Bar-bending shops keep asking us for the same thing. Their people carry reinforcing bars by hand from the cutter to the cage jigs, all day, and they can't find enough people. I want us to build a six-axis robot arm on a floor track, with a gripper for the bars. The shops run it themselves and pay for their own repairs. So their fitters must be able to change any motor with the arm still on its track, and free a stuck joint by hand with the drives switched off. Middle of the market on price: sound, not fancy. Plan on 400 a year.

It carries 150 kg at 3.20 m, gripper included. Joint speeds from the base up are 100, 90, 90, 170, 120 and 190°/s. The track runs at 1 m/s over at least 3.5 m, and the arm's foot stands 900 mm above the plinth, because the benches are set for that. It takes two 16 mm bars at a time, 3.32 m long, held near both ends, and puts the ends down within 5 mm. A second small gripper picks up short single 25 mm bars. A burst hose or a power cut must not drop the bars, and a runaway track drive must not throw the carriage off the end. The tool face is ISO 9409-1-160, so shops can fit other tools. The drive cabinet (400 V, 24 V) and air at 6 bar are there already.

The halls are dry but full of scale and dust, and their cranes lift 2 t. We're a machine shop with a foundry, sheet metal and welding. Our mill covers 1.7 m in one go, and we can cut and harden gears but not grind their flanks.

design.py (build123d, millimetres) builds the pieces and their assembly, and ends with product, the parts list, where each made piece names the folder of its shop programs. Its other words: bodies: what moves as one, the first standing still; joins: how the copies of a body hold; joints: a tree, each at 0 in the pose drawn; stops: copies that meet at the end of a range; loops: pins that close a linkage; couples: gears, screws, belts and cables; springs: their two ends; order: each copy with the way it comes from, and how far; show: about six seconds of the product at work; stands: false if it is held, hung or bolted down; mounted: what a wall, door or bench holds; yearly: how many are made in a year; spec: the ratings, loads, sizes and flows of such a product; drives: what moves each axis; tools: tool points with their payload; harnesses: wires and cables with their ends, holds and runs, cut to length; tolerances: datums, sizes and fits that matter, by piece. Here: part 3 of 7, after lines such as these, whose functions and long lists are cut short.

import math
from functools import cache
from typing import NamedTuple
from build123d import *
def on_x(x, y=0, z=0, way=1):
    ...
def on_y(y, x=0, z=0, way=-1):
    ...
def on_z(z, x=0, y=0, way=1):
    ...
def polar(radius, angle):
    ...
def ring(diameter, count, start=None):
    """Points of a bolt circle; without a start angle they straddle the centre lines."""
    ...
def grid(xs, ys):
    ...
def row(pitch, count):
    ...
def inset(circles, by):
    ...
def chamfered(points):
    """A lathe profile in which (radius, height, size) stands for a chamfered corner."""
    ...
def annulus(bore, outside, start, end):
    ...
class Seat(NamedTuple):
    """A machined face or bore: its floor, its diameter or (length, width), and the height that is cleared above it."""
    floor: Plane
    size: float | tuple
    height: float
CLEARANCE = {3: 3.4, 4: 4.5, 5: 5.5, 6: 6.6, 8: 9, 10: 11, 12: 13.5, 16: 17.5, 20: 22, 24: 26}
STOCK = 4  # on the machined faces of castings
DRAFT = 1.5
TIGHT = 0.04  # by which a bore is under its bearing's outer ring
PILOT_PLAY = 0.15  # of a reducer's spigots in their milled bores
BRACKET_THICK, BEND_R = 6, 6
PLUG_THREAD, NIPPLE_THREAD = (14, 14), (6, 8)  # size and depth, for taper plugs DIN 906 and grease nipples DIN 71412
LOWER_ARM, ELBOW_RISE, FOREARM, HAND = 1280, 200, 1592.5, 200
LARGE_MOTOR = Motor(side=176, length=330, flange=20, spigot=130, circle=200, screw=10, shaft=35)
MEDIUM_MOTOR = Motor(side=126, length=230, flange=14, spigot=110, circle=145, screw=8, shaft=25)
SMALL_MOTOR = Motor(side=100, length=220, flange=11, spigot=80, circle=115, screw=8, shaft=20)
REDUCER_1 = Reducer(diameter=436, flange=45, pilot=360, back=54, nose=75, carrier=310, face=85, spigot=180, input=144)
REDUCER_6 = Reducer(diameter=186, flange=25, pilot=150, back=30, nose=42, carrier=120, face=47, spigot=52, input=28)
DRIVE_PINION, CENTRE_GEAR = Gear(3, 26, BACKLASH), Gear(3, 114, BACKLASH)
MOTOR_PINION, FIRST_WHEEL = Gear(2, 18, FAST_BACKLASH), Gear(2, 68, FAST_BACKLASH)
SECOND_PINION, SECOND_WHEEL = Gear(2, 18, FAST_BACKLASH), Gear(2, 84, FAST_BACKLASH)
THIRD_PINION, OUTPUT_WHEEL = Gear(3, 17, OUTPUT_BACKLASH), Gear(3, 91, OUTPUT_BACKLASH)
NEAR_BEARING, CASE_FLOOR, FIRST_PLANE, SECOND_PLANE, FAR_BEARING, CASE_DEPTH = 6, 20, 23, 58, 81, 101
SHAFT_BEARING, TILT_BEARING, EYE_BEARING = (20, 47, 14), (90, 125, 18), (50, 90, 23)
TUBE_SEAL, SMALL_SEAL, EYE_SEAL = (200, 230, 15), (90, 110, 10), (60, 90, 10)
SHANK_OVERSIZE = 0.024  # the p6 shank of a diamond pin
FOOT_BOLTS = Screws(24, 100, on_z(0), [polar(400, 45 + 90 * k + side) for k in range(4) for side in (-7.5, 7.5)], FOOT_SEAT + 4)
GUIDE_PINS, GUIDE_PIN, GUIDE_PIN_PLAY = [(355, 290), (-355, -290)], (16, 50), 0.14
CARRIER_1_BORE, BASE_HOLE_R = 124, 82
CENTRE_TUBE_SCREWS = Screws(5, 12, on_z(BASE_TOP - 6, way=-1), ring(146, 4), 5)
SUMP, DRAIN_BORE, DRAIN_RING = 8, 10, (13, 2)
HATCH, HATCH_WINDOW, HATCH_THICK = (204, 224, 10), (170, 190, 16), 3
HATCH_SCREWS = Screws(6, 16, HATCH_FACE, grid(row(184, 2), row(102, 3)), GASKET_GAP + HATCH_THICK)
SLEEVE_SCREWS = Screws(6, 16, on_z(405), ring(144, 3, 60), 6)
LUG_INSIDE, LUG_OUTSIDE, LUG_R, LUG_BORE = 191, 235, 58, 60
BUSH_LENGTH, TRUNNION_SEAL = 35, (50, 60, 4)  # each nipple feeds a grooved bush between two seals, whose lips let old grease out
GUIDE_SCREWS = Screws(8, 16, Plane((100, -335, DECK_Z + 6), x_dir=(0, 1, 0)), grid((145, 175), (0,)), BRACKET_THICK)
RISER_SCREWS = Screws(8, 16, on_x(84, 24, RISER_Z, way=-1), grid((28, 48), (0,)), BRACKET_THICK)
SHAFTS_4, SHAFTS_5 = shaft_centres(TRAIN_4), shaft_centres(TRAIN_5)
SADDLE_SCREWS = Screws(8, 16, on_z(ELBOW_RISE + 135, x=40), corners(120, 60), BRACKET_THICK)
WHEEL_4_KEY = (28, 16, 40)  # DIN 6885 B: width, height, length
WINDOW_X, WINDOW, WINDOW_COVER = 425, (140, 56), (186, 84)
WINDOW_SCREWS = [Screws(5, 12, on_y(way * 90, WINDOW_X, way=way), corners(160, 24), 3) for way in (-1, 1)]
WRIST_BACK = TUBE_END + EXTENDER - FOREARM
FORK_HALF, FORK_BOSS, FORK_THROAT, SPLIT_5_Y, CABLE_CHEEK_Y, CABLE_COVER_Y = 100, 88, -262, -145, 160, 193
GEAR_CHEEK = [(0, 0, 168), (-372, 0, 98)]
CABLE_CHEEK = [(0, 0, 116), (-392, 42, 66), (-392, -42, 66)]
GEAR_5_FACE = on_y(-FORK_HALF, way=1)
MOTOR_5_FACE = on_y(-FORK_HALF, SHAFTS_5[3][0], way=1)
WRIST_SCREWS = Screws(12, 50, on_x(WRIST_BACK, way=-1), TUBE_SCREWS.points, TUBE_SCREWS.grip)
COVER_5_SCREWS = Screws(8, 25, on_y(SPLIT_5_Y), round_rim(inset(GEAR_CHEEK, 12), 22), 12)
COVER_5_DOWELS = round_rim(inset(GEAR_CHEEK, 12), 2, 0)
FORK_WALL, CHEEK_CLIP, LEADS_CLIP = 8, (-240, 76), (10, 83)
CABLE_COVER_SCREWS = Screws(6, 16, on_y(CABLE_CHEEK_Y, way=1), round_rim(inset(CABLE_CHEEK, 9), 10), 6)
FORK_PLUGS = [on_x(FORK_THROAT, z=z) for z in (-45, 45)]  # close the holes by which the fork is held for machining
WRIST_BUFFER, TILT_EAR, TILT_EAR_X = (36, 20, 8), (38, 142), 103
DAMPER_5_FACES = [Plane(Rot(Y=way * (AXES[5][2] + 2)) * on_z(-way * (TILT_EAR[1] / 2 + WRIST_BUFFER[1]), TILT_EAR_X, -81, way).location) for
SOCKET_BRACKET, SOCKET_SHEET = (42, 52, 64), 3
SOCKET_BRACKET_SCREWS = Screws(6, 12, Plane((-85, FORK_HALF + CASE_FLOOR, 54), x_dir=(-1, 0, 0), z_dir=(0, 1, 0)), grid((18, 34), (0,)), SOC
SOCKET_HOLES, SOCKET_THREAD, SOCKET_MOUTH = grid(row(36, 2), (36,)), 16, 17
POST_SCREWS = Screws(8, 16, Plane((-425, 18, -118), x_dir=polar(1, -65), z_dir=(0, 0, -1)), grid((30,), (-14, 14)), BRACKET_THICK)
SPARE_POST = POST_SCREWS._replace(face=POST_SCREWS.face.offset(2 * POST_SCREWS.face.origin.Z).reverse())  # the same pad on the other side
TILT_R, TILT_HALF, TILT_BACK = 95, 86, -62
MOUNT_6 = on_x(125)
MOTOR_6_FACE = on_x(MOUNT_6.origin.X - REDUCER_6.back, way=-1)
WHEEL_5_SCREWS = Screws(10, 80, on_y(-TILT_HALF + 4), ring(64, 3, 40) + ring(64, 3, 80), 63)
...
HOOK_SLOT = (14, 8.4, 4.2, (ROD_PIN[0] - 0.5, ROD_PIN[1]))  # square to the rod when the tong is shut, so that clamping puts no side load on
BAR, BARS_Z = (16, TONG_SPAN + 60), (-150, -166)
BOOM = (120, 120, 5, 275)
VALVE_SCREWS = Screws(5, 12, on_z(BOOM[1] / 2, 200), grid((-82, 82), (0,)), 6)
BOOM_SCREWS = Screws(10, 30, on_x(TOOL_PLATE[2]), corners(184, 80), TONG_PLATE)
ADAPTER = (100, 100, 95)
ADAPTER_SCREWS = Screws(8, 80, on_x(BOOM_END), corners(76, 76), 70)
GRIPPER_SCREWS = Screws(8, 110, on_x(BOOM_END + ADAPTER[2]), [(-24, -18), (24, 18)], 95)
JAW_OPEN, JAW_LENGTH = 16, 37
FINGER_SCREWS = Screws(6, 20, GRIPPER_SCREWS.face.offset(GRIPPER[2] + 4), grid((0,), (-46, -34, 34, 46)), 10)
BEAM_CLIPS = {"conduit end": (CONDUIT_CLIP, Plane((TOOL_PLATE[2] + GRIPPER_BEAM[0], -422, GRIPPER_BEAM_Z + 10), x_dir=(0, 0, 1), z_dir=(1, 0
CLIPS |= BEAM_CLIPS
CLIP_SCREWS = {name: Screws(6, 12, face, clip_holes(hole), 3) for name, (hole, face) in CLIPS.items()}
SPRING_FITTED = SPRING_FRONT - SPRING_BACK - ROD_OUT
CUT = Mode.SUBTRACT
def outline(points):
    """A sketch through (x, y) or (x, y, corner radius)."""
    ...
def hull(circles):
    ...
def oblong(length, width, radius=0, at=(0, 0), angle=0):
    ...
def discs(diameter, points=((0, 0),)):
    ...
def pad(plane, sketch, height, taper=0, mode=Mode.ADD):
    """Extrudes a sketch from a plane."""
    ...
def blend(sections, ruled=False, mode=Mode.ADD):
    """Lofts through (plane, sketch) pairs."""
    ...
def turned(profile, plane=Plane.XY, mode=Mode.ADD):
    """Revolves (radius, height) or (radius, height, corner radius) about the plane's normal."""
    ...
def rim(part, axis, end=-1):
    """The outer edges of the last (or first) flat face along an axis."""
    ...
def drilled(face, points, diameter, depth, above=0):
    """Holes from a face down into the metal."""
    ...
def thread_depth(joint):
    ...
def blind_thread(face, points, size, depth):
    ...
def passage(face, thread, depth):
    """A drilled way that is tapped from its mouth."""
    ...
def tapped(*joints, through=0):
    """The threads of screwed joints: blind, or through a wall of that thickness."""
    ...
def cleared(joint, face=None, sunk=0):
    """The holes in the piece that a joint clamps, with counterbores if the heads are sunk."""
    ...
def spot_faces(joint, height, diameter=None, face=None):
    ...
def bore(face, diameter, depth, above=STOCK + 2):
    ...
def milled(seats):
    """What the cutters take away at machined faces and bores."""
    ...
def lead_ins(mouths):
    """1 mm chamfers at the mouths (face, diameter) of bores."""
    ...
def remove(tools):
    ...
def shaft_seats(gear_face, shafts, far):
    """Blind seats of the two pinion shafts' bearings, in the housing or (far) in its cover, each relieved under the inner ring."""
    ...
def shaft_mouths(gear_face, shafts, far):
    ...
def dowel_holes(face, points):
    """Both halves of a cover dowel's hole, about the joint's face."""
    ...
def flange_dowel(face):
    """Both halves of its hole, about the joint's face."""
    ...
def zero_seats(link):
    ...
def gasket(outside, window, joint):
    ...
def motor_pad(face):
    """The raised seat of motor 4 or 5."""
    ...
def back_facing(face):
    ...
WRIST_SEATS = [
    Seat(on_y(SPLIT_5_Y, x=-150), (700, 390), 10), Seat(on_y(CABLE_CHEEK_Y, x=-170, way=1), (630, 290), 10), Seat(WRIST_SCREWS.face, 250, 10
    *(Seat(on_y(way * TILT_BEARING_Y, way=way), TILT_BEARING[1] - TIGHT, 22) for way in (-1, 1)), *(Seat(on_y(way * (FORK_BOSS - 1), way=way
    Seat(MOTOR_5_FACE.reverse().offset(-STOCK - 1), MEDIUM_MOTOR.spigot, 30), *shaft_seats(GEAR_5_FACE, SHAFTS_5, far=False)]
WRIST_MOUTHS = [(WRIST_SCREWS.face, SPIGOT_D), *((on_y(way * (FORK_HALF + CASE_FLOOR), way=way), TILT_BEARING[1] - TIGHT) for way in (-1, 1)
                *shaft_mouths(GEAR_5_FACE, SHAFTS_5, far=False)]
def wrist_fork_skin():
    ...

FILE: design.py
@cache
def wrist_fork_room():
    """The gear case, the motor's room and the cable way"""
    with BuildPart() as room:
        # sections of the motor's room: (y, rear, front, half height, radius of the rear corners)
        rows = [(-FORK_HALF - 3, -446, -274, 90, 72), (-70, -449, -272, 99, 56), (80, -450, -272, 99, 52), (125, -445, -272, 88, 40)]
        blend([(on_y(y), outline([(rear, -half, corner), (front, -half, 16), (front, half, 16), (rear, half, corner)])) for y, rear, front, half, corner in rows], ruled=True)
        with BuildPart(mode=CUT):
            motor_pad(MOTOR_5_FACE)
            pad(GEAR_5_FACE.offset(-8), discs(64, SHAFTS_5[2:3]), 11)  # metal behind the second pinion's bearing
        pad(on_x(WRIST_BACK - 10), discs(146), 80)
        pad(on_y(-FORK_HALF - CASE_FLOOR), hull(inset(GEAR_CHEEK, 23)), 36)
        pad(on_y(FORK_HALF + CASE_FLOOR, way=1), hull(inset(CABLE_CHEEK, 17)), 50)
        bracket = [SOCKET_BRACKET_SCREWS.face.from_local_coords(point) for point in SOCKET_BRACKET_SCREWS.points]
        bosses = {-1: [(SHAFTS_5[1], 34), (SHAFTS_5[2], 34), ((-122, 0), 58)], 1: [*(((x, -z), 14) for x, z in (CHEEK_CLIP, LEADS_CLIP)), *(((screw.X, -screw.Z), 16) for screw in bracket)]}
        for way, circles, rear in ((-1, GEAR_CHEEK, FORK_THROAT + 6), (1, CABLE_CHEEK, FORK_THROAT - 30)):  # the cheeks' floors are thin between their bosses
            with BuildSketch(on_y(way * (FORK_HALF + FORK_WALL), way=way)):
                add(hull(inset(circles, 14)))
                Rectangle(900, 10, mode=CUT)  # rib
                with Locations((rear - 150, 0)):
                    Rectangle(300, 300, mode=CUT)
                for centre, radius in [((0, 0), 73), *bosses[way]]:
                    with Locations(centre):
                        Circle(radius, mode=CUT)
            extrude(amount=CASE_FLOOR + 2 - FORK_WALL)
        pad(MOTOR_5_FACE.offset(-25), discs(MEDIUM_MOTOR.spigot - 2 * STOCK), 35)
        pad(on_y(125), discs(SMALL_SEAL[1] - 2 * STOCK), 250)
    return room.part


def make_wrist_fork():
    with BuildPart() as fork:
        add(wrist_fork_skin())
        remove(wrist_fork_room())
        remove(milled(WRIST_SEATS) + back_facing(MOTOR_5_FACE))
        remove(lead_ins(WRIST_MOUTHS) + tapped(WRIST_SCREWS, COVER_5_SCREWS, CABLE_COVER_SCREWS, POST_SCREWS, SPARE_POST, SOCKET_BRACKET_SCREWS, CLIP_SCREWS["cheek"], CLIP_SCREWS["leads"])
               + tapped(MOTOR_SCREWS[5], through=CASE_FLOOR + 1) + dowel_holes(COVER_5_SCREWS.face, COVER_5_DOWELS) + zero_seats("Wrist fork") + flange_dowel(WRIST_SCREWS.face)
               + [hole for face in DAMPER_5_FACES for hole in blind_thread(face, [(0, 0)], WRIST_BUFFER[2], 14)]
               + [hole for face in FORK_PLUGS for hole in drilled(face, [(0, 0)], 14, 20, 1)])
    return fork.part


COVER_5_PLUGS = [on_y(-FORK_HALF - CASE_DEPTH + 2, -360, z) for z in (-38, 38)]
COVER_5_SEATS = [Seat(on_y(SPLIT_5_Y, x=-150, way=1), (700, 390), 10), *shaft_seats(GEAR_5_FACE, SHAFTS_5, far=True), *spot_faces(COVER_5_SCREWS, 46), *(Seat(face, 26, 6) for face in COVER_5_PLUGS)]
COVER_5_MOUTHS = shaft_mouths(GEAR_5_FACE, SHAFTS_5, far=True)


@cache
def gear_cover_skin():
    crown = -FORK_HALF - CASE_DEPTH
    with BuildPart() as skin:
        blend([(on_y(SPLIT_5_Y + STOCK), hull(GEAR_CHEEK)), (on_y(-169), hull(inset(GEAR_CHEEK, 1))), (on_y(crown), hull([(0, 0, 88), (-372, 0, 70)]))], ruled=True)
        fillet(skin.edges().filter_by(lambda edge: abs(edge.center().Y + 169) < 0.1 or abs(edge.center().Y - crown) < 0.1), 10)
        for centre, diameter in zip(SHAFTS_5, (144, 72, 56)):  # a shallow round over each shaft
            pad(on_y(crown - 1, way=1), discs(diameter, [centre]), 2.5, taper=30, mode=CUT)
        for shaft, x, diameter in ((1, -20, 7), (1, 0, 12), (1, 20, 7), (2, -20, 7), (2, 20, 7)):  # dimples in the two smaller ones
            pad(on_y(crown + 1, SHAFTS_5[shaft][0] + x, way=1), discs(diameter), 1.5, taper=30, mode=CUT)
    return skin.part


@cache
def gear_cover_room():
    with BuildPart() as room:
        blend([(on_y(SPLIT_5_Y + STOCK + 1), hull(inset(GEAR_CHEEK, 23))), (on_y(-160), hull(inset(GEAR_CHEEK, 24))), (on_y(-FORK_HALF - FAR_BEARING), hull([(0, 0, 114), (-372, 0, 68)]))], ruled=True)
    return room.part


def make_gear_cover():
    """Its milled face goes on with flange sealant"""
    with BuildPart() as cover:
        add(gear_cover_skin())
        remove(gear_cover_room())
        remove(milled(COVER_5_SEATS))
        remove(lead_ins(COVER_5_MOUTHS) + cleared(COVER_5_SCREWS) + dowel_holes(COVER_5_SCREWS.face, COVER_5_DOWELS) + [hole for face in COVER_5_PLUGS for hole in drilled(face, [(0, 0)], 14, 20, 1)])
    return cover.part


CABLE_COVER_SEATS = [Seat(on_y(CABLE_CHEEK_Y, x=-170), (630, 290), 10), *spot_faces(CABLE_COVER_SCREWS, 30, 20)]


@cache
def cable_cover_skin():
    with BuildPart() as skin:
        pad(on_y(CABLE_CHEEK_Y - STOCK, way=1), hull(CABLE_CHEEK), CABLE_COVER_Y - CABLE_CHEEK_Y + STOCK, taper=3)
        fillet(rim(skin, Axis.Y), 18)
        pad(on_y(CABLE_COVER_Y + 1, -330), discs(14, grid((0,), (-30, 30))), 2.5, taper=30, mode=CUT)  # dimples for a hose bracket's screws
    return skin.part


@cache
def cable_cover_room():
    with BuildPart() as room:
        pad(on_y(CABLE_CHEEK_Y - STOCK, way=1), hull(inset(CABLE_CHEEK, 21)), CABLE_COVER_Y - CABLE_CHEEK_Y + STOCK - 6, taper=5)
        fillet(rim(room, Axis.Y), 8)
    return room.part


def make_cable_cover():
    with BuildPart() as cover:
        add(cable_cover_skin())
        remove(cable_cover_room())
        remove(milled(CABLE_COVER_SEATS))
        remove(cleared(CABLE_COVER_SCREWS))
    return cover.part


TILT_SIDES = [on_y(way * TILT_HALF, way=way) for way in (-1, 1)]
TILT_SEATS = [Seat(MOUNT_6, 210, 10), bore(MOUNT_6, REDUCER_6.pilot, 32), *(Seat(face, (160, 156), 12) for face in TILT_SIDES),
              *(bore(face, TILT_BEARING[0], 4) for face in TILT_SIDES), bore(TILT_SIDES[1], 46, 30), Seat(TORQUE_FOOT_SCREWS.face, (50, 60), 6)]
TILT_MOUTHS = [(MOUNT_6, REDUCER_6.pilot), *((face, TILT_BEARING[0]) for face in TILT_SIDES)]


@cache
def tilt_housing_skin():
    with BuildPart() as skin:
        turned([(0, TILT_BACK), (84, TILT_BACK, 8), (89, 40, 60), (TILT_R - 1, 84, 20), (TILT_R + 0.5, MOUNT_6.origin.X + STOCK), (0, MOUNT_6.origin.X + STOCK)], on_x(0))
        turned([(0, -90), (55, -90), (60, -40), (60, 40), (55, 90), (0, 90)], on_y(0))
        pad(on_y(-56, TILT_EAR_X), oblong(*TILT_EAR, 4), 40, taper=DRAFT)  # ear for the buffers
        for way in (-1, 1):  # pad for the torque arm
            pad(on_y(0, TORQUE_FOOT_SCREWS.face.origin.X, 10 - SWIVEL_R, way), oblong(28, 26, 3), TORQUE_ARM_WIDTH / 2, taper=DRAFT)
    return skin.part


@cache
def tilt_housing_room():
    with BuildPart() as room:
        pad(on_x(TILT_BACK - 6), oblong(120, 112, 28), 160)
        pad(on_x(86), discs(REDUCER_6.pilot - 2 * STOCK), 50)
    return room.part


def make_tilt_housing():
    with BuildPart() as housing:
        add(tilt_housing_skin())
        remove(tilt_housing_room())
        remove(milled(TILT_SEATS))
        remove(lead_ins(TILT_MOUTHS) + tapped(CASE_6_SCREWS, TORQUE_FOOT_SCREWS) + tapped(WHEEL_5_SCREWS, JOURNAL_SCREWS, through=26) + drilled(WHEEL_5_SCREWS.face, WHEEL_5_DOWELS, DOWEL[0], 26, 1)
               + zero_seats("Tilt housing"))
    return housing.part


# ---------------------------------------------------------------- balancer

BARREL_SIDES = [on_y(way * BARREL_BOSS, way=way) for way in (-1, 1)]
BARREL_SEATS = [Seat(BARREL_SCREWS.face, 400, 12), Seat(ROD_GUIDE_SCREWS.face, 170, 10), bore(ROD_GUIDE_SCREWS.face, GUIDE_D, 57),
                *(Seat(face, 120, 8) for face in BARREL_SIDES), *(bore(face, PIVOT_D, 9) for face in BARREL_SIDES)]
BARREL_MOUTHS = [(ROD_GUIDE_SCREWS.face, GUIDE_D), *((face, PIVOT_D) for face in BARREL_SIDES)]


@cache
def balancer_barrel_skin():
    with BuildPart() as skin:
        turned([(0, BARREL_BACK - STOCK), (186, BARREL_BACK - STOCK), (186, -130, 6), (BARREL_R, -122, 8), (BARREL_R, BARREL_FRONT - 8, 22), (128, BARREL_FRONT - 5, 4),
                (122, BARREL_FRONT + 8, 5), (80, BARREL_FRONT + 11, 5), (73, BARREL_NOSE + STOCK), (0, BARREL_NOSE + STOCK)], on_x(0))
        pad(on_z(BARREL_R - 10, x=95), oblong(400, 70, 14), 13, taper=20)  # pad for the warning labels
        turned(annulus(2 * BARREL_R + 5, 400, -110, 300), on_x(0), mode=CUT)
        for face in BARREL_SIDES:
            turned([(0, -32), (62, -32), (48, 3), (0, 5)], face)
        pad(GUIDE_NIPPLE.offset(-10), discs(16), 10, taper=8)
    return skin.part


@cache
def balancer_barrel_room():
    with BuildPart() as room:
        turned([(0, BARREL_BACK - 10), (BARREL_BORE_R, BARREL_BACK - 10), (BARREL_BORE_R, SPRING_FRONT, 8), *((r, SPRING_FRONT + seat) for r, seat in SPRING_STAIR),
                (65, SPRING_FRONT + SPRING_SEATS["Inner"]), (64, SPRING_FRONT), (GUIDE_D / 2 - STOCK, SPRING_FRONT), (GUIDE_D / 2 - STOCK, BARREL_NOSE + 10), (0, BARREL_NOSE + 10)], on_x(0))
    return room.part


def make_balancer_barrel():
    with BuildPart() as barrel:
        add(balancer_barrel_skin())
        remove(balancer_barrel_room())
        remove(milled(BARREL_SEATS))
        remove(lead_ins(BARREL_MOUTHS) + tapped(BARREL_SCREWS, ROD_GUIDE_SCREWS) + tapped(*TRUNNION_SCREWS, through=24) + drilled(on_x(BARREL_NOSE), BARREL_VENTS, 9, 60)
               + passage(GUIDE_NIPPLE, NIPPLE_THREAD, 38))
    return barrel.part


def lathe_piece(profile, holes=()):
    with BuildPart() as piece:
        turned(profile)
        if holes:
            remove(holes)
    return piece.part


def plate(sketch, thickness, holes=()):
    with BuildPart() as piece:
        pad(Plane.XY, sketch, thickness)
        if holes:
            remove(holes)
    return piece.part


def make_balancer_lid():
    octagon = outline([(*polar(198, 22.5 + 45 * k), 40) for k in range(8)])
    top = on_z(BARREL_SCREWS.grip)
    return plate(octagon, BARREL_SCREWS.grip, cleared(BARREL_SCREWS, Plane.XY) + drilled(top, [(0, 0)], JACK_THREAD, 16) + drilled(top, DOME_SCREWS.points, DOME_SCREWS.size, 16))


def make_balancer_dome():
    return lathe_piece(DOME, cleared(DOME_SCREWS, Plane.XY))


def make_piston():
    return lathe_piece(PISTON)


def make_piston_rod():
    with BuildPart() as rod:
        turned(PISTON_ROD)
        turned(annulus(ROD_RELIEF, 40, ROD_END, ROD_THREAD[1]), mode=CUT)  # thread relief
        remove(milled(ROD_FLATS))
    return rod.part


def make_rod_guide():
    """One of its four cross holes lies under the nipple, whichever way round it is screwed on."""
    feeds = [Plane((x, y, GUIDE_FEED), z_dir=(x, y, 0)) for x, y in ring(GUIDE_D, 4, 0)]
    with BuildPart() as guide:
        turned(ROD_GUIDE)
        turned(annulus(ROD_D - 2, *GUIDE_GROOVE), mode=CUT)
        remove(cleared(ROD_GUIDE_SCREWS, Plane.XY) + [hole for face in feeds for hole in drilled(face, [(0, 0)], 5.5, 15)])
    return guide.part


EYE_NECK = on_x(ROD_END - EYE_X, z=EYE_THICK / 2, way=-1)
EYE_THREAD_DEPTH = 49
SET_SCREW_FACES = [on_y(way * EYE_WIDTH / 2, EYE_NECK.origin.X + 9.5, EYE_THICK / 2, way) for way in (-1, 1)]
EYE_SEATS = [bore(on_z(EYE_THICK), EYE_BEARING[1] - TIGHT, EYE_THICK + 0.5), Seat(EYE_NECK, (110, 90), 6)]
EYE_MOUTHS = [(on_z(EYE_THICK), EYE_BEARING[1] - TIGHT)]


@cache
def rod_eye_blank():
    neck = EYE_NECK.origin.X - 3
    with BuildPart() as blank:
        with BuildSketch() as sketch:
            Circle(EYE_R)
            with Locations((neck / 2, 0)):
                Rectangle(-neck, EYE_WIDTH)
            fillet([v for v in sketch.vertices() if neck + 1 < v.X < -1], 20)
            Circle(EYE_BEARING[1] / 2 - STOCK, mode=CUT)
        extrude(amount=EYE_THICK)
    return blank.part


def make_rod_eye():
    with BuildPart() as eye:
        add(rod_eye_blank())
        remove(milled(EYE_SEATS))
        remove(lead_ins(EYE_MOUTHS) + passage(EYE_NECK, (ROD_THREAD[0], EYE_THREAD_DEPTH), EYE_THREAD_DEPTH + 5) + passage(EYE_NIPPLE, NIPPLE_THREAD, 19)
               + [hole for face in SET_SCREW_FACES for hole in drilled(face, [(0, 0)], *SET_SCREW, 1)])
    return eye.part


def make_trunnion():
    return lathe_piece(TRUNNION)


def make_eye_shaft():
    return lathe_piece(EYE_SHAFT)


def make_eye_spacer():
    return lathe_piece(EYE_SPACER)


def make_spring(name):
    outside, wire, *_ = SPRINGS[name]
    return lathe_piece(annulus(outside - 2 * wire, outside, 0, SPRING_FITTED))


# ---------------------------------------------------------------- gears and other turned pieces


def tooth_gaps(gear, start, end):
    """What the hob takes from a blank: 20 degree involute gaps, with a tooth on the x axis."""
    pressure = math.radians(20)
    base, root = gear.radius * math.cos(pressure), gear.radius - 1.25 * gear.module
    involute = lambda angle: math.tan(angle) - angle
    half_gap = lambda r: math.degrees((math.pi / 2 + gear.backlash / gear.module) / gear.teeth - involute(pressure) + involute(math.acos(min(base / r, 1))))
    foot, middle = max(base, root + 0.3 * gear.module), 180 / gear.teeth
    radii = [foot + (gear.tip + 0.3 - foot) * k / 4 for k in range(5)]
    with BuildSketch() as gap:
        with BuildLine():
            flanks = [[polar(r, middle + way * half_gap(r)) for r in radii] for way in (-1, 1)]
            for flank in flanks:
                Spline(*flank)
            land = half_gap(foot) - math.degrees(0.12 * gear.module / root)
            Polyline(flanks[0][0], polar(root, middle - land), polar(root, middle + land), flanks[1][0])
            Polyline(flanks[0][-1], polar(gear.tip + 2, middle), flanks[1][-1])
        make_face()
    cutter = Solid.extrude(on_z(start) * gap.face(), (0, 0, end - start))
    return [Rot(Z=k * 360 / gear.teeth) * cutter for k in range(gear.teeth)]


def keyway(width, reach, start, end):
    return [Solid.make_box(reach, width, end - start, on_z(start, 0, -width / 2))]


def make_drive_pinion():
    """Warmed to 170 degrees, it slides onto its keyed shaft and shrinks tight, so no force goes through the motor's bearings"""
    return lathe_piece(DRIVE_BLANK, tooth_gaps(DRIVE_PINION, -1, 25) + keyway(*KEY, -1, 25))


def make_first_wheel():
    return lathe_piece(FIRST_BLANK, tooth_gaps(FIRST_WHEEL, -1, 19))


def make_second_pinion():
    return lathe_piece(SECOND_SHAFT, tooth_gaps(SECOND_PINION, SECOND_TEETH[0] - 1, SECOND_TEETH[1] + 1))


def make_second_wheel():
    return lathe_piece(SECOND_BLANK, tooth_gaps(SECOND_WHEEL, -1, 21))


def make_third_pinion():
    return lathe_piece(THIRD_SHAFT, tooth_gaps(THIRD_PINION, THIRD_TEETH[0] - 1, THIRD_TEETH[1] + 1))


def output_wheel_cuts():
    return tooth_gaps(OUTPUT_WHEEL, OUTPUT_TEETH[0] - 1, OUTPUT_TEETH[1] + 1) + drilled(on_z(OUTPUT_TEETH[1]), WHEEL_HOLES, WHEEL_HOLE, 33, 1)


def make_axis_4_wheel():
    return lathe_piece(WHEEL_4_BLANK, output_wheel_cuts() + keyway(*WHEEL_4_KEYWAY, 12, 56))


def make_axis_5_wheel():
    return lathe_piece(WHEEL_5_BLANK, output_wheel_cuts() + cleared(WHEEL_5_SCREWS, WHEEL_5_FOOT, sunk=11) + drilled(WHEEL_5_FOOT.reverse(), WHEEL_5_DOWELS, DOWEL[0], DOWEL[1] / 2 + 1))


def make_hollow_journal():
    """A shim under its collar sets the preload of both tilt bearings; the collar is drawn without it"""
    return lathe_piece(JOURNAL, cleared(JOURNAL_SCREWS, Plane.XY))


def make_tool_flange():
    face = on_z(FLANGE_THICK)
    return lathe_piece(TOOL_FLANGE, cleared(FLANGE_SCREWS, Plane.XY, sunk=10) + drilled(face, TOOL_HOLES, 12, 21) + drilled(face, [(0, 0)], 14, 22) + zero_seats("Tool flange"))


def make_cable_sleeve():
    return lathe_piece(CABLE_SLEEVE, cleared(SLEEVE_SCREWS, Plane.XY))


def make_centre_tube():
    with BuildPart() as tube:
        turned(CENTRE_TUBE)
        turned(annulus(CENTRE_GROOVE[0], CARRIER_1_BORE, *CENTRE_GROOVE[1:]), mode=CUT)
        remove(cleared(CENTRE_TUBE_SCREWS, Plane.XY))
    return tube.part


def make_stop_pin():
    return lathe_piece(STOP_PIN)


def make_centring_ring():
    return lathe_piece(CENTRING_RING)


# ---------------------------------------------------------------- sheet metal and boards


def bent(line, width, thickness=BRACKET_THICK, radius=BEND_R, holes=()):
    """A strip along y, bent square at each corner of its middle line (x, z)."""
    with BuildPart() as piece:
        with BuildSketch(Plane.XZ):
            with BuildLine():
                FilletPolyline(*line, radius=radius + thickness / 2)
            trace(line_width=thickness)
        extrude(amount=width / 2, both=True)
        if holes:
            remove(holes)
    return piece.part


def angle_line(foot, upright, _, thickness=BRACKET_THICK):
    return [(thickness / 2, upright), (thickness / 2, thickness / 2), (foot, thickness / 2)]


def hat_line(sizes, crown, brim):
    """A top hat whose crown and brim lie at these heights."""
    side, edge = (sizes[1] + BRACKET_THICK) / 2, sizes[1] / 2 + sizes[3]
    return [(-edge, brim), (-side, brim), (-side, crown), (side, crown), (side, brim), (edge, brim)]


def across(points):
    return [(y, x) for x, y in points]


SADDLE_LINE = hat_line(SADDLE, BRACKET_THICK / 2, SADDLE[2] - BRACKET_THICK / 2)
STAND_LINE = hat_line(CHAIN_STAND, CHAIN_STAND[2] - BRACKET_THICK / 2, BRACKET_THICK / 2)
TROUGH_LINE = [(way * (TROUGH[1] + TROUGH[3]) / 2, z) for way, z in ((-1, TROUGH[2]), (-1, TROUGH[3] / 2), (1, TROUGH[3] / 2), (1, TROUGH[2]))]

def clip_thread(name, joint):
    spot = joint.face.to_local_coords(CLIPS[name][1].origin)
    return drilled(on_x(0, spot.Y, spot.Z, way=-1), CLIP_SCREWS[name].points, 6, 6, 1)


def make_guide_bracket():
    return bent(angle_line(*GUIDE_BRACKET), GUIDE_BRACKET[2], holes=cleared(GUIDE_SCREWS, Plane.XY) + clip_thread("guide", GUIDE_SCREWS))


def make_riser_bracket():
    return bent(angle_line(*RISER_BRACKET), RISER_BRACKET[2], holes=cleared(RISER_SCREWS, Plane.XY) + clip_thread("deck", RISER_SCREWS))


def make_socket_bracket():
    holes = cleared(SOCKET_BRACKET_SCREWS, Plane.XY) + drilled(on_x(SOCKET_SHEET), SOCKET_HOLES, SOCKET_THREAD + 0.5, SOCKET_SHEET)
    return bent(angle_line(*SOCKET_BRACKET, SOCKET_SHEET), SOCKET_BRACKET[2], SOCKET_SHEET, SOCKET_SHEET, holes)


def make_hose_arm():
    """An angle whose upright spreads into a wing for the conduit's clamp."""
    holes = tapped(HOSE_ARM_SCREWS, CLIP_SCREWS["conduit arm"], through=BRACKET_THICK)
    with BuildPart() as arm:
        add(bent(angle_line(*HOSE_ARM), HOSE_ARM[2]))
        pad(on_x(0), outline(HOSE_ARM_WING), BRACKET_THICK)
        remove([HOSE_ARM_FACE.to_local_coords(hole) for hole in holes])
    return arm.part


def make_torque_arm():
    """Keeps the swivel's stator from turning"""
    span = HAND + TORQUE_HEAD_SCREWS.face.origin.X - TORQUE_FOOT_SCREWS.face.origin.X
    return plate(oblong(span + 20, TORQUE_ARM_WIDTH, 6, (span / 2, 0)), BRACKET_THICK, cleared(TORQUE_FOOT_SCREWS, Plane.XY) + cleared(TORQUE_HEAD_SCREWS, on_z(0, span)))


def make_ring_post():
    return bent(angle_line(*RING_POST), RING_POST[2], holes=cleared(POST_SCREWS, Plane.XY) + cleared(RING_SCREWS))


def make_box_saddle():
    return bent(SADDLE_LINE, SADDLE[0], holes=drilled(on_z(6), across(SADDLE_SCREWS.points), 9, 7) + drilled(on_z(SADDLE[2]), across(BOX_SCREWS.points), 9, 6))


def make_chain_stand():
    return bent(STAND_LINE, CHAIN_STAND[0], holes=drilled(on_z(6), across(STAND_SCREWS.points), 9, 7) + drilled(on_z(CHAIN_STAND[2]), CHAIN_SCREWS.points, CHAIN_SCREWS.size, 6))


def make_chain_trough():
    holes = drilled(on_z(TROUGH[3], y=CHAIN_FIXED_Y - TROUGHS_Y[0]), CHAIN_SCREWS.points, RIVET_NUT[1], 4)
    return bent(TROUGH_LINE, TROUGH[0], TROUGH[3], TROUGH[3], holes)


def make_window_cover():
    return plate(oblong(*WINDOW_COVER, 32), WINDOW_SCREWS[0].grip, cleared(WINDOW_SCREWS[0], Plane.XY))


def make_hatch():
    top, (x, y) = on_z(HATCH_THICK), BRAKE_BOARD[0]
    holes = drilled(top, [(u, -v) for u, v in BOARD_SCREWS.points], BOARD_SCREWS.size, 4) + drilled(top, [(x + u, y - v) for u, v in BUTTONS], 12, 4)
    return plate(oblong(*HATCH), HATCH_THICK, cleared(HATCH_SCREWS, Plane.XY) + drilled(top, GUARD_SCREWS.points, GUARD_SCREWS.size, 4) + holes)


def make_hatch_gasket():
    return gasket(oblong(*HATCH), oblong(*HATCH_WINDOW), HATCH_SCREWS)


def make_button_guard():
    with BuildPart() as guard:
        pad(Plane.XY, oblong(164, 36, 6, GUARD_CENTRE), GUARD_SCREWS.grip)
        pad(Plane.XY, oblong(130, 20, 10, GUARD_CENTRE), GUARD_SCREWS.grip, mode=CUT)
        remove(cleared(GUARD_SCREWS, Plane.XY))
    return guard.part


def make_measuring_board():
    return plate(oblong(*MEASURING_BOARD[1]), BOARD_THICK, drilled(on_z(2), MEASURING_BOARD[2], 3.2, 3))


def make_brake_board():
    return plate(oblong(*BRAKE_BOARD[1]), BOARD_THICK, drilled(on_z(2), BRAKE_BOARD[2], 3.2, 3))


# ---------------------------------------------------------------- track


def box_tube(width, height, wall, length, holes=(), radius=None):
    """A hollow section along z, centred on the origin."""
    radius = radius or 2 * wall
    with BuildPart() as tube:
        with BuildSketch():
            RectangleRounded(width, height, radius)
            RectangleRounded(width - 2 * wall, height - 2 * wall, radius - wall, mode=CUT)
        extrude(amount=length / 2, both=True)
        if holes:
            remove(holes)
    return tube.part


def section_holes(joint, face, depth):
    """The threads of rail or rack that fall in one section of the track."""
    return drilled(face, [(0, x + TRACK_JOINT_Y - SECTIONS_Y[1]) for x, _ in joint.points if x > 0], joint.size, depth + 1)


def make_track_beam():
    """x points to the rail's side, y up. Both ends are tapped for a splice, so that the track can be lengthened."""
    holes = section_holes(RAIL_SCREWS, on_x(BEAM[0] / 2, RAIL_Z - BEAM_Z), BEAM[2]) + section_holes(RACK_SCREWS, on_y(BEAM[1] / 2, RACK_SCREWS_X - BEAM_X, way=1), BEAM[2])
    ends = [(up, along - math.copysign(SECTION_LENGTH + SECTION_GAP, along) / 2) for along, up in SPLICE_SCREWS.points]
    return box_tube(*BEAM, SECTION_LENGTH, holes + drilled(on_x(-BEAM[0] / 2, way=-1), ends, SPLICE_SCREWS.size, BEAM[2] + 1), radius=1.5 * BEAM[2])


def seat_bar(edges, joint):
    """Along z, with the seat toward +y."""
    free, shoulder, back = edges
    with BuildPart() as bar:
        pad(on_z(-SEAT_LENGTH / 2), outline([(free, 0), (back, 0), (back, SEAT_BAR), (shoulder, SEAT_BAR), (shoulder, SEAT_HEIGHT), (free, SEAT_HEIGHT)]), SEAT_LENGTH)
        remove(section_holes(joint, on_y(SEAT_HEIGHT, z=SEATS_Y[0], way=1), SEAT_HEIGHT))
    return bar.part


def make_rail_seat():
    return seat_bar(RAIL_SEAT, RAIL_SCREWS)


def make_rack_seat():
    return seat_bar(RACK_SEAT, RACK_SCREWS)


def make_splice_plate():
    return plate(oblong(290, 190, 5), SPLICE_SCREWS.grip, cleared(SPLICE_SCREWS, Plane.XY))


def make_push_lug():
    return plate(oblong(*PUSH_LUG, at=(0, PUSH_LUG[1] / 2 - 1.5 * PLATE)), PLATE, drilled(on_z(PLATE), [(0, 0)], PUSH_SCREWS[0].size, PLATE))


def make_home_cam():
    return plate(oblong(*HOME_CAM, 3), PLATE)


def make_column():
    return box_tube(*COLUMN, COLUMN_TOP - COLUMN_FOOT)


def make_cross_tie():
    threads = drilled(on_y(TIE[1] / 2, z=CHAIN_X, way=1), across(GLIDE_SCREWS.points), GLIDE_SCREWS.size, 6)
    return box_tube(*TIE, 2 * LEG_X - COLUMN[0], threads + drilled(on_y(-TIE[1] / 2), [(0, 0)], 6.6, 6))  # vent


def make_side_tie():
    return box_tube(*TIE, LEG_PITCH - COLUMN[1], drilled(on_y(-TIE[1] / 2), [(0, 0)], 6.6, 6))  # vent


def make_floor_plate():
    return plate(oblong(370, 370, 5), FLOOR_PLATE, tapped(ANCHOR_BOLTS, through=FLOOR_PLATE))


def make_foot_plate():
    top = on_z(PLATE)
    threads = drilled(top, JACK_SCREWS.points, JACK_SCREWS.size, PLATE) + drilled(top, [(TRACK_EARTH.origin.X, 0)], 6, PLATE)
    return plate(oblong(330, 330, 5), PLATE, threads + drilled(top, ANCHOR_BOLTS.points + [(0, 0)], CLEARANCE[20], PLATE))  # the middle hole vents the column


def make_cap_plate():
    return plate(oblong(CAP_SIDE, CAP_SIDE, 5), PLATE, drilled(on_z(PLATE), SHOE_BOLTS.points, SHOE_BOLTS.size, PLATE))


def make_shoe_plate():
    return plate(oblong(410, SHOE_WIDTH, 5, (-70, 0)), PLATE, cleared(SHOE_BOLTS, Plane.XY))


def make_foot_gusset():
    return plate(outline([(10, 0), (75, 0), (75, 15), (15, 120), (0, 120), (0, 10)]), GUSSET)


def make_shoe_gusset():
    return plate(outline([(18, 0), (205, 0), (205, 20), (40, 110), (0, 110), (0, 18)]), PLATE)


def make_end_stop():
    width, thick, height = END_STOP
    return plate(oblong(width, thick), height, drilled(BUFFER_SEAT, [(0, 0)], BUFFER_THREAD, thick))


def make_carriage_plate():
    drive = on_z(0, DRIVE_X, DRIVE_Y)
    through = [(Plane.XY, FOOT_BOLTS.points, FOOT_BOLTS.size), (Plane.XY, [(-y, x) for x, y in GUIDE_PINS], GUIDE_PIN[0]), (Plane.XY, HANGER_SCREWS.points, CLEARANCE[HANGER_SCREWS.size]),
               (drive, [(0, 0)], 100), (drive, DRIVE_PLATE_SCREWS.points, DRIVE_PLATE_SCREWS.size), (HOME_SWITCH, [(0, 0)], HOME_THREAD)]
    holes = [hole for pattern in through for hole in drilled(*pattern, CARRIAGE[2] + 1)] + tapped(REGULATOR_SCREWS) + blind_thread(on_z(0, CHAIN_X, CHAIN_STAND_Y), across(STAND_SCREWS.points), 8, 14)
    with BuildPart() as carriage:
        pad(on_z(-CARRIAGE[2], y=CARRIAGE_Y), oblong(*CARRIAGE[:2], 10), CARRIAGE[2])
        remove(holes)
    return carriage.part


HANGER_TOP = CARRIAGE_Z - CARRIAGE[2] - RAIL_Z
CHANNEL_FLANKS, CHANNEL_CHAMFER = (-BLOCK[1] / 2 - BLOCK_PLAY, BLOCK[1] / 2), 0.5


def make_block_hanger():
    """Its screws' play in the carriage plate takes up the gauge."""
    threads = blind_thread(on_y(HANGER_TOP, z=HANGER[2] / 2, way=1), grid(row(150, 2), (0,)), HANGER_SCREWS.size, thread_depth(HANGER_SCREWS))
    (low, high), foot = CHANNEL_FLANKS, HANGER_TOP - HANGER[1]
    section = chamfered([(foot, -HANGER_LIP), (low, -HANGER_LIP, CHANNEL_CHAMFER), (low, 0), (high, 0), (high, -HANGER_LIP, CHANNEL_CHAMFER),
                         (HANGER_TOP, -HANGER_LIP), (HANGER_TOP, HANGER[2]), (foot, HANGER[2])])
    with BuildPart() as hanger:
        pad(on_x(-HANGER[0] / 2), outline(section), HANGER[0])
        remove(cleared(BLOCK_SCREWS, Plane.XY, sunk=12) + threads)
    return hanger.part


def make_hanger_flange():
    """x points away from the hanger."""
    holes = drilled(on_z(PLATE), grid((HANGER_X - FLANGE_SCREWS_X,), row(150, 2)), HANGER_SCREWS.size, PLATE)
    return plate(oblong(HANGER_FLANGE - HANGER_LIP, HANGER[0], at=((HANGER_FLANGE + HANGER_LIP) / 2, 0)), PLATE, holes)


def make_drive_plate():
    """It is shifted within its screws' play to set the pinion's backlash."""
    holes = cleared(DRIVE_PLATE_SCREWS) + tapped(GEARBOX_SCREWS, through=16) + drilled(GEARBOX_SCREWS.face, [(0, 0)], 130.5, 16)
    return plate(oblong(*DRIVE_PLATE[:2], 8), DRIVE_PLATE[2], holes)


# ---------------------------------------------------------------- gripper


def make_tool_plate():
    top = on_z(TOOL_PLATE[2])
    holes = (cleared(TOOL_SCREWS, on_z(-SWIVEL_LENGTH), sunk=18) + drilled(top, TOOL_HOLES[:1], DOWEL[0], 41) + drilled(top, BOOM_SCREWS.points + [(x, y + GRIPPER_BEAM_Z) for x, y in BEAM_SCREWS.points], 10, 41)
             + drilled(top, SWIVEL_STEMS, STEM_HOLE, 41) + milled(TOOL_PLATE_SEATS) + lead_ins(TOOL_PLATE_MOUTHS))
    return plate(oblong(*TOOL_PLATE[:2], at=(0, TOOL_PLATE_Z)), TOOL_PLATE[2], holes)


TOOL_PLATE_MOUTHS = [(on_z(0, way=-1), 100)]
TOOL_PLATE_SEATS = [bore(*TOOL_PLATE_MOUTHS[0], 6.5)]


def make_gripper_beam():
    """x points away from the tool plate, y up, z along the beam toward its near end. Each screw clamps one wall and goes in through the other."""
    width, height, *_ = GRIPPER_BEAM
    holes = cleared(BEAM_SCREWS._replace(points=across(BEAM_SCREWS.points)), on_x(-width / 2, z=GRIPPER_BEAM_Y), sunk=width)
    holes += [BEAM_SECTION.to_local_coords(hole) for name in BEAM_CLIPS for hole in drilled(CLIPS[name][1], CLIP_SCREWS[name].points, RIVET_NUT[1], 4)]
    return box_tube(*GRIPPER_BEAM, holes + cleared(CYLINDER_SCREWS, on_y(-height / 2, z=GRIPPER_BEAM_Y, way=1), sunk=height))


def make_cylinder_mount():
    length, width, thick = CYLINDER_MOUNT
    threads = drilled(on_z(thick, y=-TONGS_Y[0]), CYLINDER_SCREWS.points[:2], CYLINDER_SCREWS.size, thick)
    return plate(oblong(length, width), thick, cleared(MOUNT_SCREWS, Plane.XY, sunk=8) + threads)


def make_tong_plate():
    return plate(oblong(100, 76, 5, (-6, 0)), TONG_PLATE, cleared(TONG_SCREWS, Plane.XY) + drilled(on_z(TONG_PLATE), [(0, 0)], 26, 11))


def make_tong_cheek():
    face = BAR[0] / 2
    shape = outline([(-18, -TONG_PLATE), (-18, -30, 8), (-48, -48, 10), (-48, -78, 10), (face, -94, 10), (face, -220, 4), (face + 12, -220, 4), (face + 22, -120), (22, -TONG_PLATE)])
    return plate(shape, 8, drilled(on_z(8), [HOOK_PIVOT], 12, 9) + drilled(on_z(8), [ROD_PIN], 11, 9))  # the rod's pin goes in through the second hole


def make_tong_hook():
    top, toe = BARS_Z[0] + BAR[0] / 2, BARS_Z[1] - BAR[0] / 2
    root = -BAR[0] / 2 / math.cos(math.radians(30))  # a 120 degree vee for each bar
    crest = root + BAR[0] / 2 * math.tan(math.radians(30))
    vees = [point for z in reversed(BARS_Z) for point in ((crest, z - BAR[0] / 2, 1), (root, z, 3))]
    with BuildPart() as hook:
        pad(Plane.XY, outline([(13, -35, 6), (-44, -48, 12), (-78, -100, 60), (-74, -168, 40), (-30, -194, 30), (20, -186, 4), (20, toe, 4), *vees, (crest, top, 1),
                               (-26, top, 4), (-30, -174, 5), (-58, -158, 20), (-62, -106, 44), (-30, -78, 10), (20, -53, 6)]), HOOK_THICK)
        pad(Plane.XY, oblong(*HOOK_SLOT), HOOK_THICK, mode=CUT)
        remove(drilled(on_z(HOOK_THICK), [HOOK_PIVOT], 12.2, 13))
    return hook.part


def make_boom():
    spots = [(0, TOOL_PLATE[2] + TONG_PLATE + BOOM[3] / 2 - VALVE_SCREWS.face.origin.X - x) for x, _ in VALVE_SCREWS.points]
    return box_tube(*BOOM, drilled(on_y(BOOM[1] / 2, way=1), spots, VALVE_SCREWS.size, BOOM[2] + 1))


def make_boom_foot():
    return plate(oblong(210, 130, 10), TONG_PLATE, cleared(BOOM_SCREWS, Plane.XY) + drilled(on_z(TONG_PLATE), [(0, 0)], 80, 11))


def make_boom_cap():
    return plate(oblong(130, 130, 10), TONG_PLATE, drilled(on_z(TONG_PLATE), ADAPTER_SCREWS.points, ADAPTER_SCREWS.size, 11))


def make_gripper_adapter():
    holes = cleared(ADAPTER_SCREWS, Plane.XY, sunk=26) + tapped(GRIPPER_SCREWS._replace(face=on_z(ADAPTER[2])))
    return plate(oblong(*ADAPTER[:2]), ADAPTER[2], holes)


def make_finger():
    """x points out of the jaw, y away from the other finger."""
    shape = Pos(Y=JAW_OPEN) * outline([(0, 0), (24, 0), (36, 5), (48, 0), (56, 0, 2), (56, 12, 4), (10, 12), (10, JAW_LENGTH), (0, JAW_LENGTH)])
    return plate(shape, PLATE, drilled(on_x(FINGER_SCREWS.grip, z=PLATE / 2), [(y, 0) for _, y in FINGER_SCREWS.points if y > 0], CLEARANCE[6], 11))


# ---------------------------------------------------------------- bought parts

HEADS = {3: (5.5, 2.5), 4: (7, 3), 5: (8.5, 4), 6: (10, 5), 8: (13, 6), 10: (16, 8), 12: (18, 10), 16: (24, 14)}  # ISO 4762: head, key
HEXAGONS = {20: (30, 12.5), 24: (36, 15)}  # ISO 4017: across flats, head height


def make_screw(size, length):
    with BuildPart() as screw:
        turned(chamfered([(0, -length), (size / 2, -length, 0.6), (size / 2, 0), (0, 0)]))
        if size in HEXAGONS:
            with BuildSketch():
                RegularPolygon(HEXAGONS[size][0] / 2, 6, major_radius=False)
            extrude(amount=HEXAGONS[size][1])
        else:
            turned(chamfered([(0, 0), (HEADS[size][0] / 2, 0), (HEADS[size][0] / 2, size, size / 10), (0, size)]))
            with BuildSketch(on_z(size)):
                RegularPolygon(HEADS[size][1] / 2, 6, major_radius=False)
            extrude(amount=-0.55 * size, mode=CUT)
    return screw.part


def make_ring(hole, outside, width):
    """A washer or a plain bush."""
    return lathe_piece(annulus(hole, outside, 0, width))


def make_pin(diameter, length):
    return lathe_piece(chamfered([(0, 0), (diameter / 2, 0, diameter / 10), (diameter / 2, length, diameter / 10), (0, length)]))


def make_diamond_pin(diameter, length, play):
    """Its shank is oversize. Its head is undersize and bears on two narrow lands only, square to x, which points to the round pin or the spigot."""
    land, head = polar((diameter - play) / 2, 80), on_z(length / 2 - 1)
    relief = outline([(0.3 * diameter, 0), land, (land[0], diameter), (diameter, diameter), (diameter, -diameter), (land[0], -diameter), (land[0], -land[1])])
    with BuildPart() as pin:
        add(make_pin(diameter + SHANK_OVERSIZE, length))
        turned(annulus(diameter - play, 2 * diameter, 0, length), head, mode=CUT)
        for side in (0, 180):
            pad(head, Rot(Z=side) * relief, length, mode=CUT)
    return pin.part


def make_inner_ring(hole, outside, width):
    """With its rolling elements, drawn as one band."""
    shoulder, race = hole / 2 + (outside - hole) / 6, outside / 2 - (outside - hole) / 8
    return lathe_piece(chamfered([(hole / 2, 0, 1), (shoulder, 0), (shoulder, width / 5), (race, width / 5), (race, 0.8 * width), (shoulder, 0.8 * width), (shoulder, width), (hole / 2, width, 1)]))


def make_outer_ring(hole, outside, width):
    shoulder, race = outside / 2 - (outside - hole) / 6, outside / 2 - (outside - hole) / 8 + 0.03
    low, high = width / 5 - 0.03, 0.8 * width + 0.03
    return lathe_piece(chamfered([(shoulder, 0), (outside / 2, 0, 1), (outside / 2, width, 1), (shoulder, width), (shoulder, high), (race, high), (race, low), (shoulder, low)]))


def make_lip_seal(hole, outside, width):
    lip, case = hole / 2 - 0.2, outside / 2
    return lathe_piece([(lip + 2, 0), (case, 0), (case, width), (case - 2, width), (case - 2, 2), (lip + 4, 2), (lip + 3, width - 1), (lip, width - 2), (lip, width - 3.5)])


def make_wiper(hole, outside, width):
    """A slim seal in a steel case; its lip points along z, toward the dirt."""
    lip, case = hole / 2 - 0.5, outside / 2
    return lathe_piece([(lip + 1.5, 0), (case, 0), (case, width), (case - 1.5, width), (case - 1.5, width / 2), (lip + 2.2, width / 2), (lip + 1, width), (lip, width), (lip, width - 1)])


def greased(blank, outside, width, *grooves):
    """A ring with grooves (bore, outside) round its middle, and three holes from there to its bore."""
    with BuildPart() as piece:
        add(blank)
        for groove in grooves:
            turned(annulus(*groove, width / 2 - 2.5, width / 2 + 2.5), mode=CUT)
        remove([hole for x, y in ring(outside, 3) for hole in drilled(Plane((x, y, width / 2), z_dir=(x, y, 0)), [(0, 0)], 3, 8)])
    return piece.part


def make_trunnion_bush():
    return greased(make_ring(PIVOT_D, LUG_BORE + 2 * PRESS, BUSH_LENGTH), LUG_BORE, BUSH_LENGTH, (LUG_BORE - 2, LUG_BORE + 2), (PIVOT_D - 2, PIVOT_D + 2))


def make_eye_outer_ring():
    _, outside, width = EYE_BEARING
    return greased(make_outer_ring(*EYE_BEARING), outside, width, (outside - 2, outside + 2))


def make_o_ring(hole, cord):
    with BuildPart() as seal:
        Torus((hole + cord) / 2, cord / 2)
    return seal.part


def make_lock_nut(size, outside, width):
    """Four slots for the spanner, and the socket of its radial locking screw."""
    slots = [Rot(Z=90 * k) * Solid.make_box(5, 10, width, on_z(0, outside / 2 - 4, -5)) for k in range(4)]
    socket = drilled(Plane((*polar(outside / 2, 45), width / 2), z_dir=(1, 1, 0)), [(0, 0)], 5, 4, 1)
    return lathe_piece(annulus(size, outside, 0, width), slots + socket)


def make_key():
    return plate(oblong(WHEEL_4_KEY[2], WHEEL_4_KEY[0]), WHEEL_4_KEY[1])


def make_oil_plug():
    with BuildPart() as plug:
        turned([(0, -12), (7, -12), (7, 0), (9.5, 0), (9.5, 3), (0, 3)])
        with BuildSketch(on_z(3)):
            RegularPolygon(3, 6, major_radius=False)
        extrude(amount=-7, mode=CUT)
    return plug.part


def make_socket_plug(size, length, key):
    """A set screw or a taper plug."""
    with BuildPart() as plug:
        turned(chamfered([(0, -length), (size / 2, -length, 0.6), (size / 2, 0), (0, 0)]))
        with BuildSketch():
            RegularPolygon(key / 2, 6, major_radius=False)
        extrude(amount=-5, mode=CUT)
    return plug.part


def make_grease_nipple():
    with BuildPart() as nipple:
        turned([(0, -5), (3, -5), (3, 3), (2.3, 5), (2.3, 6.5), (3.25, 8), (2, 10.5), (0, 10.5)])
        with BuildSketch():
            RegularPolygon(3.5, 6, major_radius=False)
        extrude(amount=3)
    return nipple.part


def make_earth_stud():
    return lathe_piece([(0, -10), (3, -10), (3, 0), (7, 0), (7, 6), (3, 6), (3, 18), (0, 18)])


def make_buffer(diameter, height, stud):
    return lathe_piece([(0, -1.5 * stud), (stud / 2, -1.5 * stud), (stud / 2, 0), (diameter / 2, 0), (diameter / 2 - 1, height, 5), (0, height)])


def make_track_buffer():
    """The threaded body, from its nose backward. Piston, oil and return spring are not drawn"""
    r, guide, floor = BUFFER_THREAD / 2, BUFFER_ROD / 2 + 0.03, -2 * BUFFER_STROKE
    return lathe_piece(chamfered([(0, -BUFFER_BODY), (r, -BUFFER_BODY, 1.5), (r, 0, 1.5), (guide, 0), (guide, floor), (0, floor)]))


def make_buffer_rod():
    """Drawn right out. At the stroke's end its steel button lands on the body's nose."""
    r, button, tail, top = BUFFER_ROD / 2, BUFFER_BUTTON[0] / 2, -0.8 * BUFFER_STROKE, BUFFER_STROKE + BUFFER_BUTTON[1]
    return lathe_piece(chamfered([(0, tail), (r, tail), (r, BUFFER_STROKE), (button, BUFFER_STROKE, 1), (button, top), (0, top)]))


def make_buffer_cap():
    """Polyurethane, over the button."""
    diameter, length, crown = BUFFER_CAP
    r, skirt = diameter / 2, crown - length
    return lathe_piece([(0, 0), (BUFFER_BUTTON[0] / 2, 0), (BUFFER_BUTTON[0] / 2, skirt), (r, skirt), (r, crown, 4), (0, crown)])


def motor_outline(motor):
    """A square body with each corner cut off flat for the flange screws."""
    with BuildSketch() as sketch:
        Rectangle(motor.side, motor.side)
        with PolarLocations(motor.circle / 2 - 1.2 * motor.screw + 30, 4, 45):
            Rectangle(60, 120, mode=CUT)
        fillet(sketch.vertices(), motor.side / 25)
    return sketch.sketch


def motor_rooms(motor):
    """Heights over the flange at which the front bearing, the winding, the rear bearing, the brake and the resolver end"""
    return [round(motor.length * share) for share in (0.07, 0.62, 0.69, 0.85, 0.94)]

def make_stator(motor):
    front, winding, rear, brake, _ = motor_rooms(motor)
    r, spigot = motor.shaft / 2, motor.spigot / 2 - 0.02
    with BuildPart() as stator:
        with BuildSketch():
            Rectangle(motor.side, motor.side)
            Circle(motor.circle / 2 + 1.1 * motor.screw, mode=Mode.INTERSECT)
        extrude(amount=motor.flange)
        pad(on_z(motor.flange), motor_outline(motor), brake - motor.flange)
        with BuildSketch(on_z(motor.flange + 14)), PolarLocations(motor.side / 2, 4), Locations((0, -motor.side / 7), (0, motor.side / 7)):
            Circle(2)  # grooves along the extruded housing
        extrude(amount=rear - motor.flange - 14, mode=CUT)
        turned([(0, -9), (spigot - 1, -9), (spigot, -8), (spigot, 0), (0, 0)])
        # the O-ring's groove: in the flange's face where the seat is back-faced and its bore has no lead-in, otherwise round the spigot
        turned(annulus(2 * spigot, motor.spigot + 8, 0, 2.3) if motor == MEDIUM_MOTOR else annulus(2 * spigot - 4.6, motor.spigot, -6.5, -2.5), mode=CUT)
        turned([(0, -9), (r + 0.5, -9), (r + 0.5, 0), (2 * r, 0), (2 * r, front), (motor.side / 4 + 1, front), (motor.side / 4 + 1, winding), (2 * r, winding), (2 * r, rear),
                (0.36 * motor.side, rear), (0.36 * motor.side, brake), (0, brake)], mode=CUT)
        remove(drilled(on_z(motor.flange), ring(motor.circle, 4), CLEARANCE[motor.screw], motor.flange))
    return stator.part


def make_rotor(motor):
    """The large and the small motor have a keyed shaft; the medium one comes with its pinion."""
    front, winding, _, _, resolver = motor_rooms(motor)
    r, out = motor.shaft / 2, {LARGE_MOTOR: SHAFT_OUT, MEDIUM_MOTOR: FIRST_PLANE + 20, SMALL_MOTOR: SMALL_SHAFT_OUT}[motor]
    with BuildPart() as rotor:
        turned([(0, -out), (r, -out), (r, front + 4), (motor.side / 4, front + 4), (motor.side / 4, winding - 4), (r, winding - 4), (r, resolver), (0, resolver)])
        if motor == MEDIUM_MOTOR:
            pad(on_z(-out), discs(2 * MOTOR_PINION.tip), 21)
            remove(tooth_gaps(MOTOR_PINION, -out - 1, -out + 22))
        else:
            add(keyway(*shaft_key(motor), -out, -out + 20 if motor == LARGE_MOTOR else -12))
            remove(tapped(INPUT_SCREW if motor == LARGE_MOTOR else SMALL_INPUT_SCREW))
    return rotor.part


def shaft_key(motor):
    return (KEY[0], KEY[1] - 0.3) if motor == LARGE_MOTOR else (6, 12)


def make_motor_bearing(motor):
    return make_ring(motor.shaft + 0.06, 2 * motor.shaft, motor_rooms(motor)[0] - 1)


def make_brake(motor):
    """Coil body, armature plate, friction disc and end plate."""
    _, _, start, end, _ = motor_rooms(motor)
    r, outer = motor.shaft / 2 + 0.3, 0.36 * motor.side
    return lathe_piece([(r, start), (outer, start), (outer, end - 14), (outer - 6, end - 14), (outer - 6, end - 6), (outer, end - 6), (outer, end), (r, end)])


def make_resolver(motor):
    return lathe_piece(annulus(motor.shaft + 0.6, motor.shaft + 32, *motor_rooms(motor)[3:]))


def motor_sockets(motor):
    """Mouth and diameter of the socket for power and brake, and of that for resolver and thermistor."""
    if motor == LARGE_MOTOR:
        return [(on_x(motor.side / 2 + 16, y, motor.length - 26), size) for y, size in ((-15, 23), (22, 12))]
    return [(on_z(motor.length + 2, y=y), size) for y, size in ((16, 17), (-18, 12))]


def make_motor_cover(motor):
    start = motor_rooms(motor)[3]
    with BuildPart() as cover:
        pad(on_z(start), motor_outline(motor), motor.length - start)
        chamfer(rim(cover, Axis.Z) + rim(cover, Axis.Z, 0), 2)
        pad(on_z(start), discs(0.74 * motor.side), motor.length - start - 5, mode=CUT)
        pad(on_z(motor.length), discs(8.5, ring(0.82 * motor.side, 4)), 3)  # its screws
        for mouth, size in motor_sockets(motor) if motor != SMALL_MOTOR else ():
            pad(mouth, discs(size), -18 if motor == LARGE_MOTOR else -4)
    return cover.part


LEAD_OUTLET = on_x(SMALL_MOTOR.side / 2 + 1, z=MOTOR_6_FACE.origin.X)


def make_small_stator():
    """Its leads come out of a potted outlet on axis 5, facing the hollow journal"""
    with BuildPart() as stator:
        add(make_stator(SMALL_MOTOR))
        pad(LEAD_OUTLET, discs(22), -3)
    return stator.part


def make_panel_socket():
    """It goes through its panel from behind."""
    return lathe_piece([(0, -8), (10, -8), (10, 0), (SOCKET_THREAD / 2, 0), (SOCKET_THREAD / 2, 8), (6, 8), (6, SOCKET_MOUTH), (0, SOCKET_MOUTH)])


def make_socket_nut():
    return plate(outline(ring(22, 6)), 3, drilled(on_z(3), [(0, 0)], SOCKET_THREAD, 3))


def reducer_rooms(reducer):
    """Radius of the case's bore, width of a bearing, and the height at which the crank wheels begin"""
    return (reducer.pilot + reducer.carrier) / 4 + 1, round(reducer.pilot / 25), -reducer.back + (18 if reducer == REDUCER_6 else 0)


def nose_bearing(reducer):
    """The height at which the main bearing behind the seal begins"""
    return reducer.nose - 2 * reducer_rooms(reducer)[1] - (SUMP if reducer == REDUCER_1 else 0)


def make_reducer_case(reducer, screws):
    inside, width, start = reducer_rooms(reducer)
    pilot, pins = (reducer.pilot - PILOT_PLAY) / 2, (start + 2 * width + 1, nose_bearing(reducer))
    with BuildPart() as case:
        turned(chamfered([(inside, -reducer.back), (pilot - 5, -reducer.back), (pilot - 5, -20), (pilot, -20, 1), (pilot, -12), (pilot - 2.3, -12), (pilot - 2.3, -8), (pilot, -8), (pilot, 0),
                          (reducer.diameter / 2, 0, 1), (reducer.diameter / 2, reducer.flange, 1), (pilot - 1, reducer.flange), (pilot - 1, reducer.nose, 1), (inside, reducer.nose),
                          (inside, pins[1]), (inside - 4, pins[1]), (inside - 4, pins[0]), (inside, pins[0])]))
        remove(cleared(screws, Plane.XY))
        if reducer == REDUCER_6:  # its back plate takes the motor
            turned(annulus(SMALL_MOTOR.spigot, 2 * inside + 1, -reducer.back, start - 1))
            remove(tapped(MOTOR_SCREWS[6]._replace(face=on_z(-reducer.back, way=-1)), through=17))
    return case.part
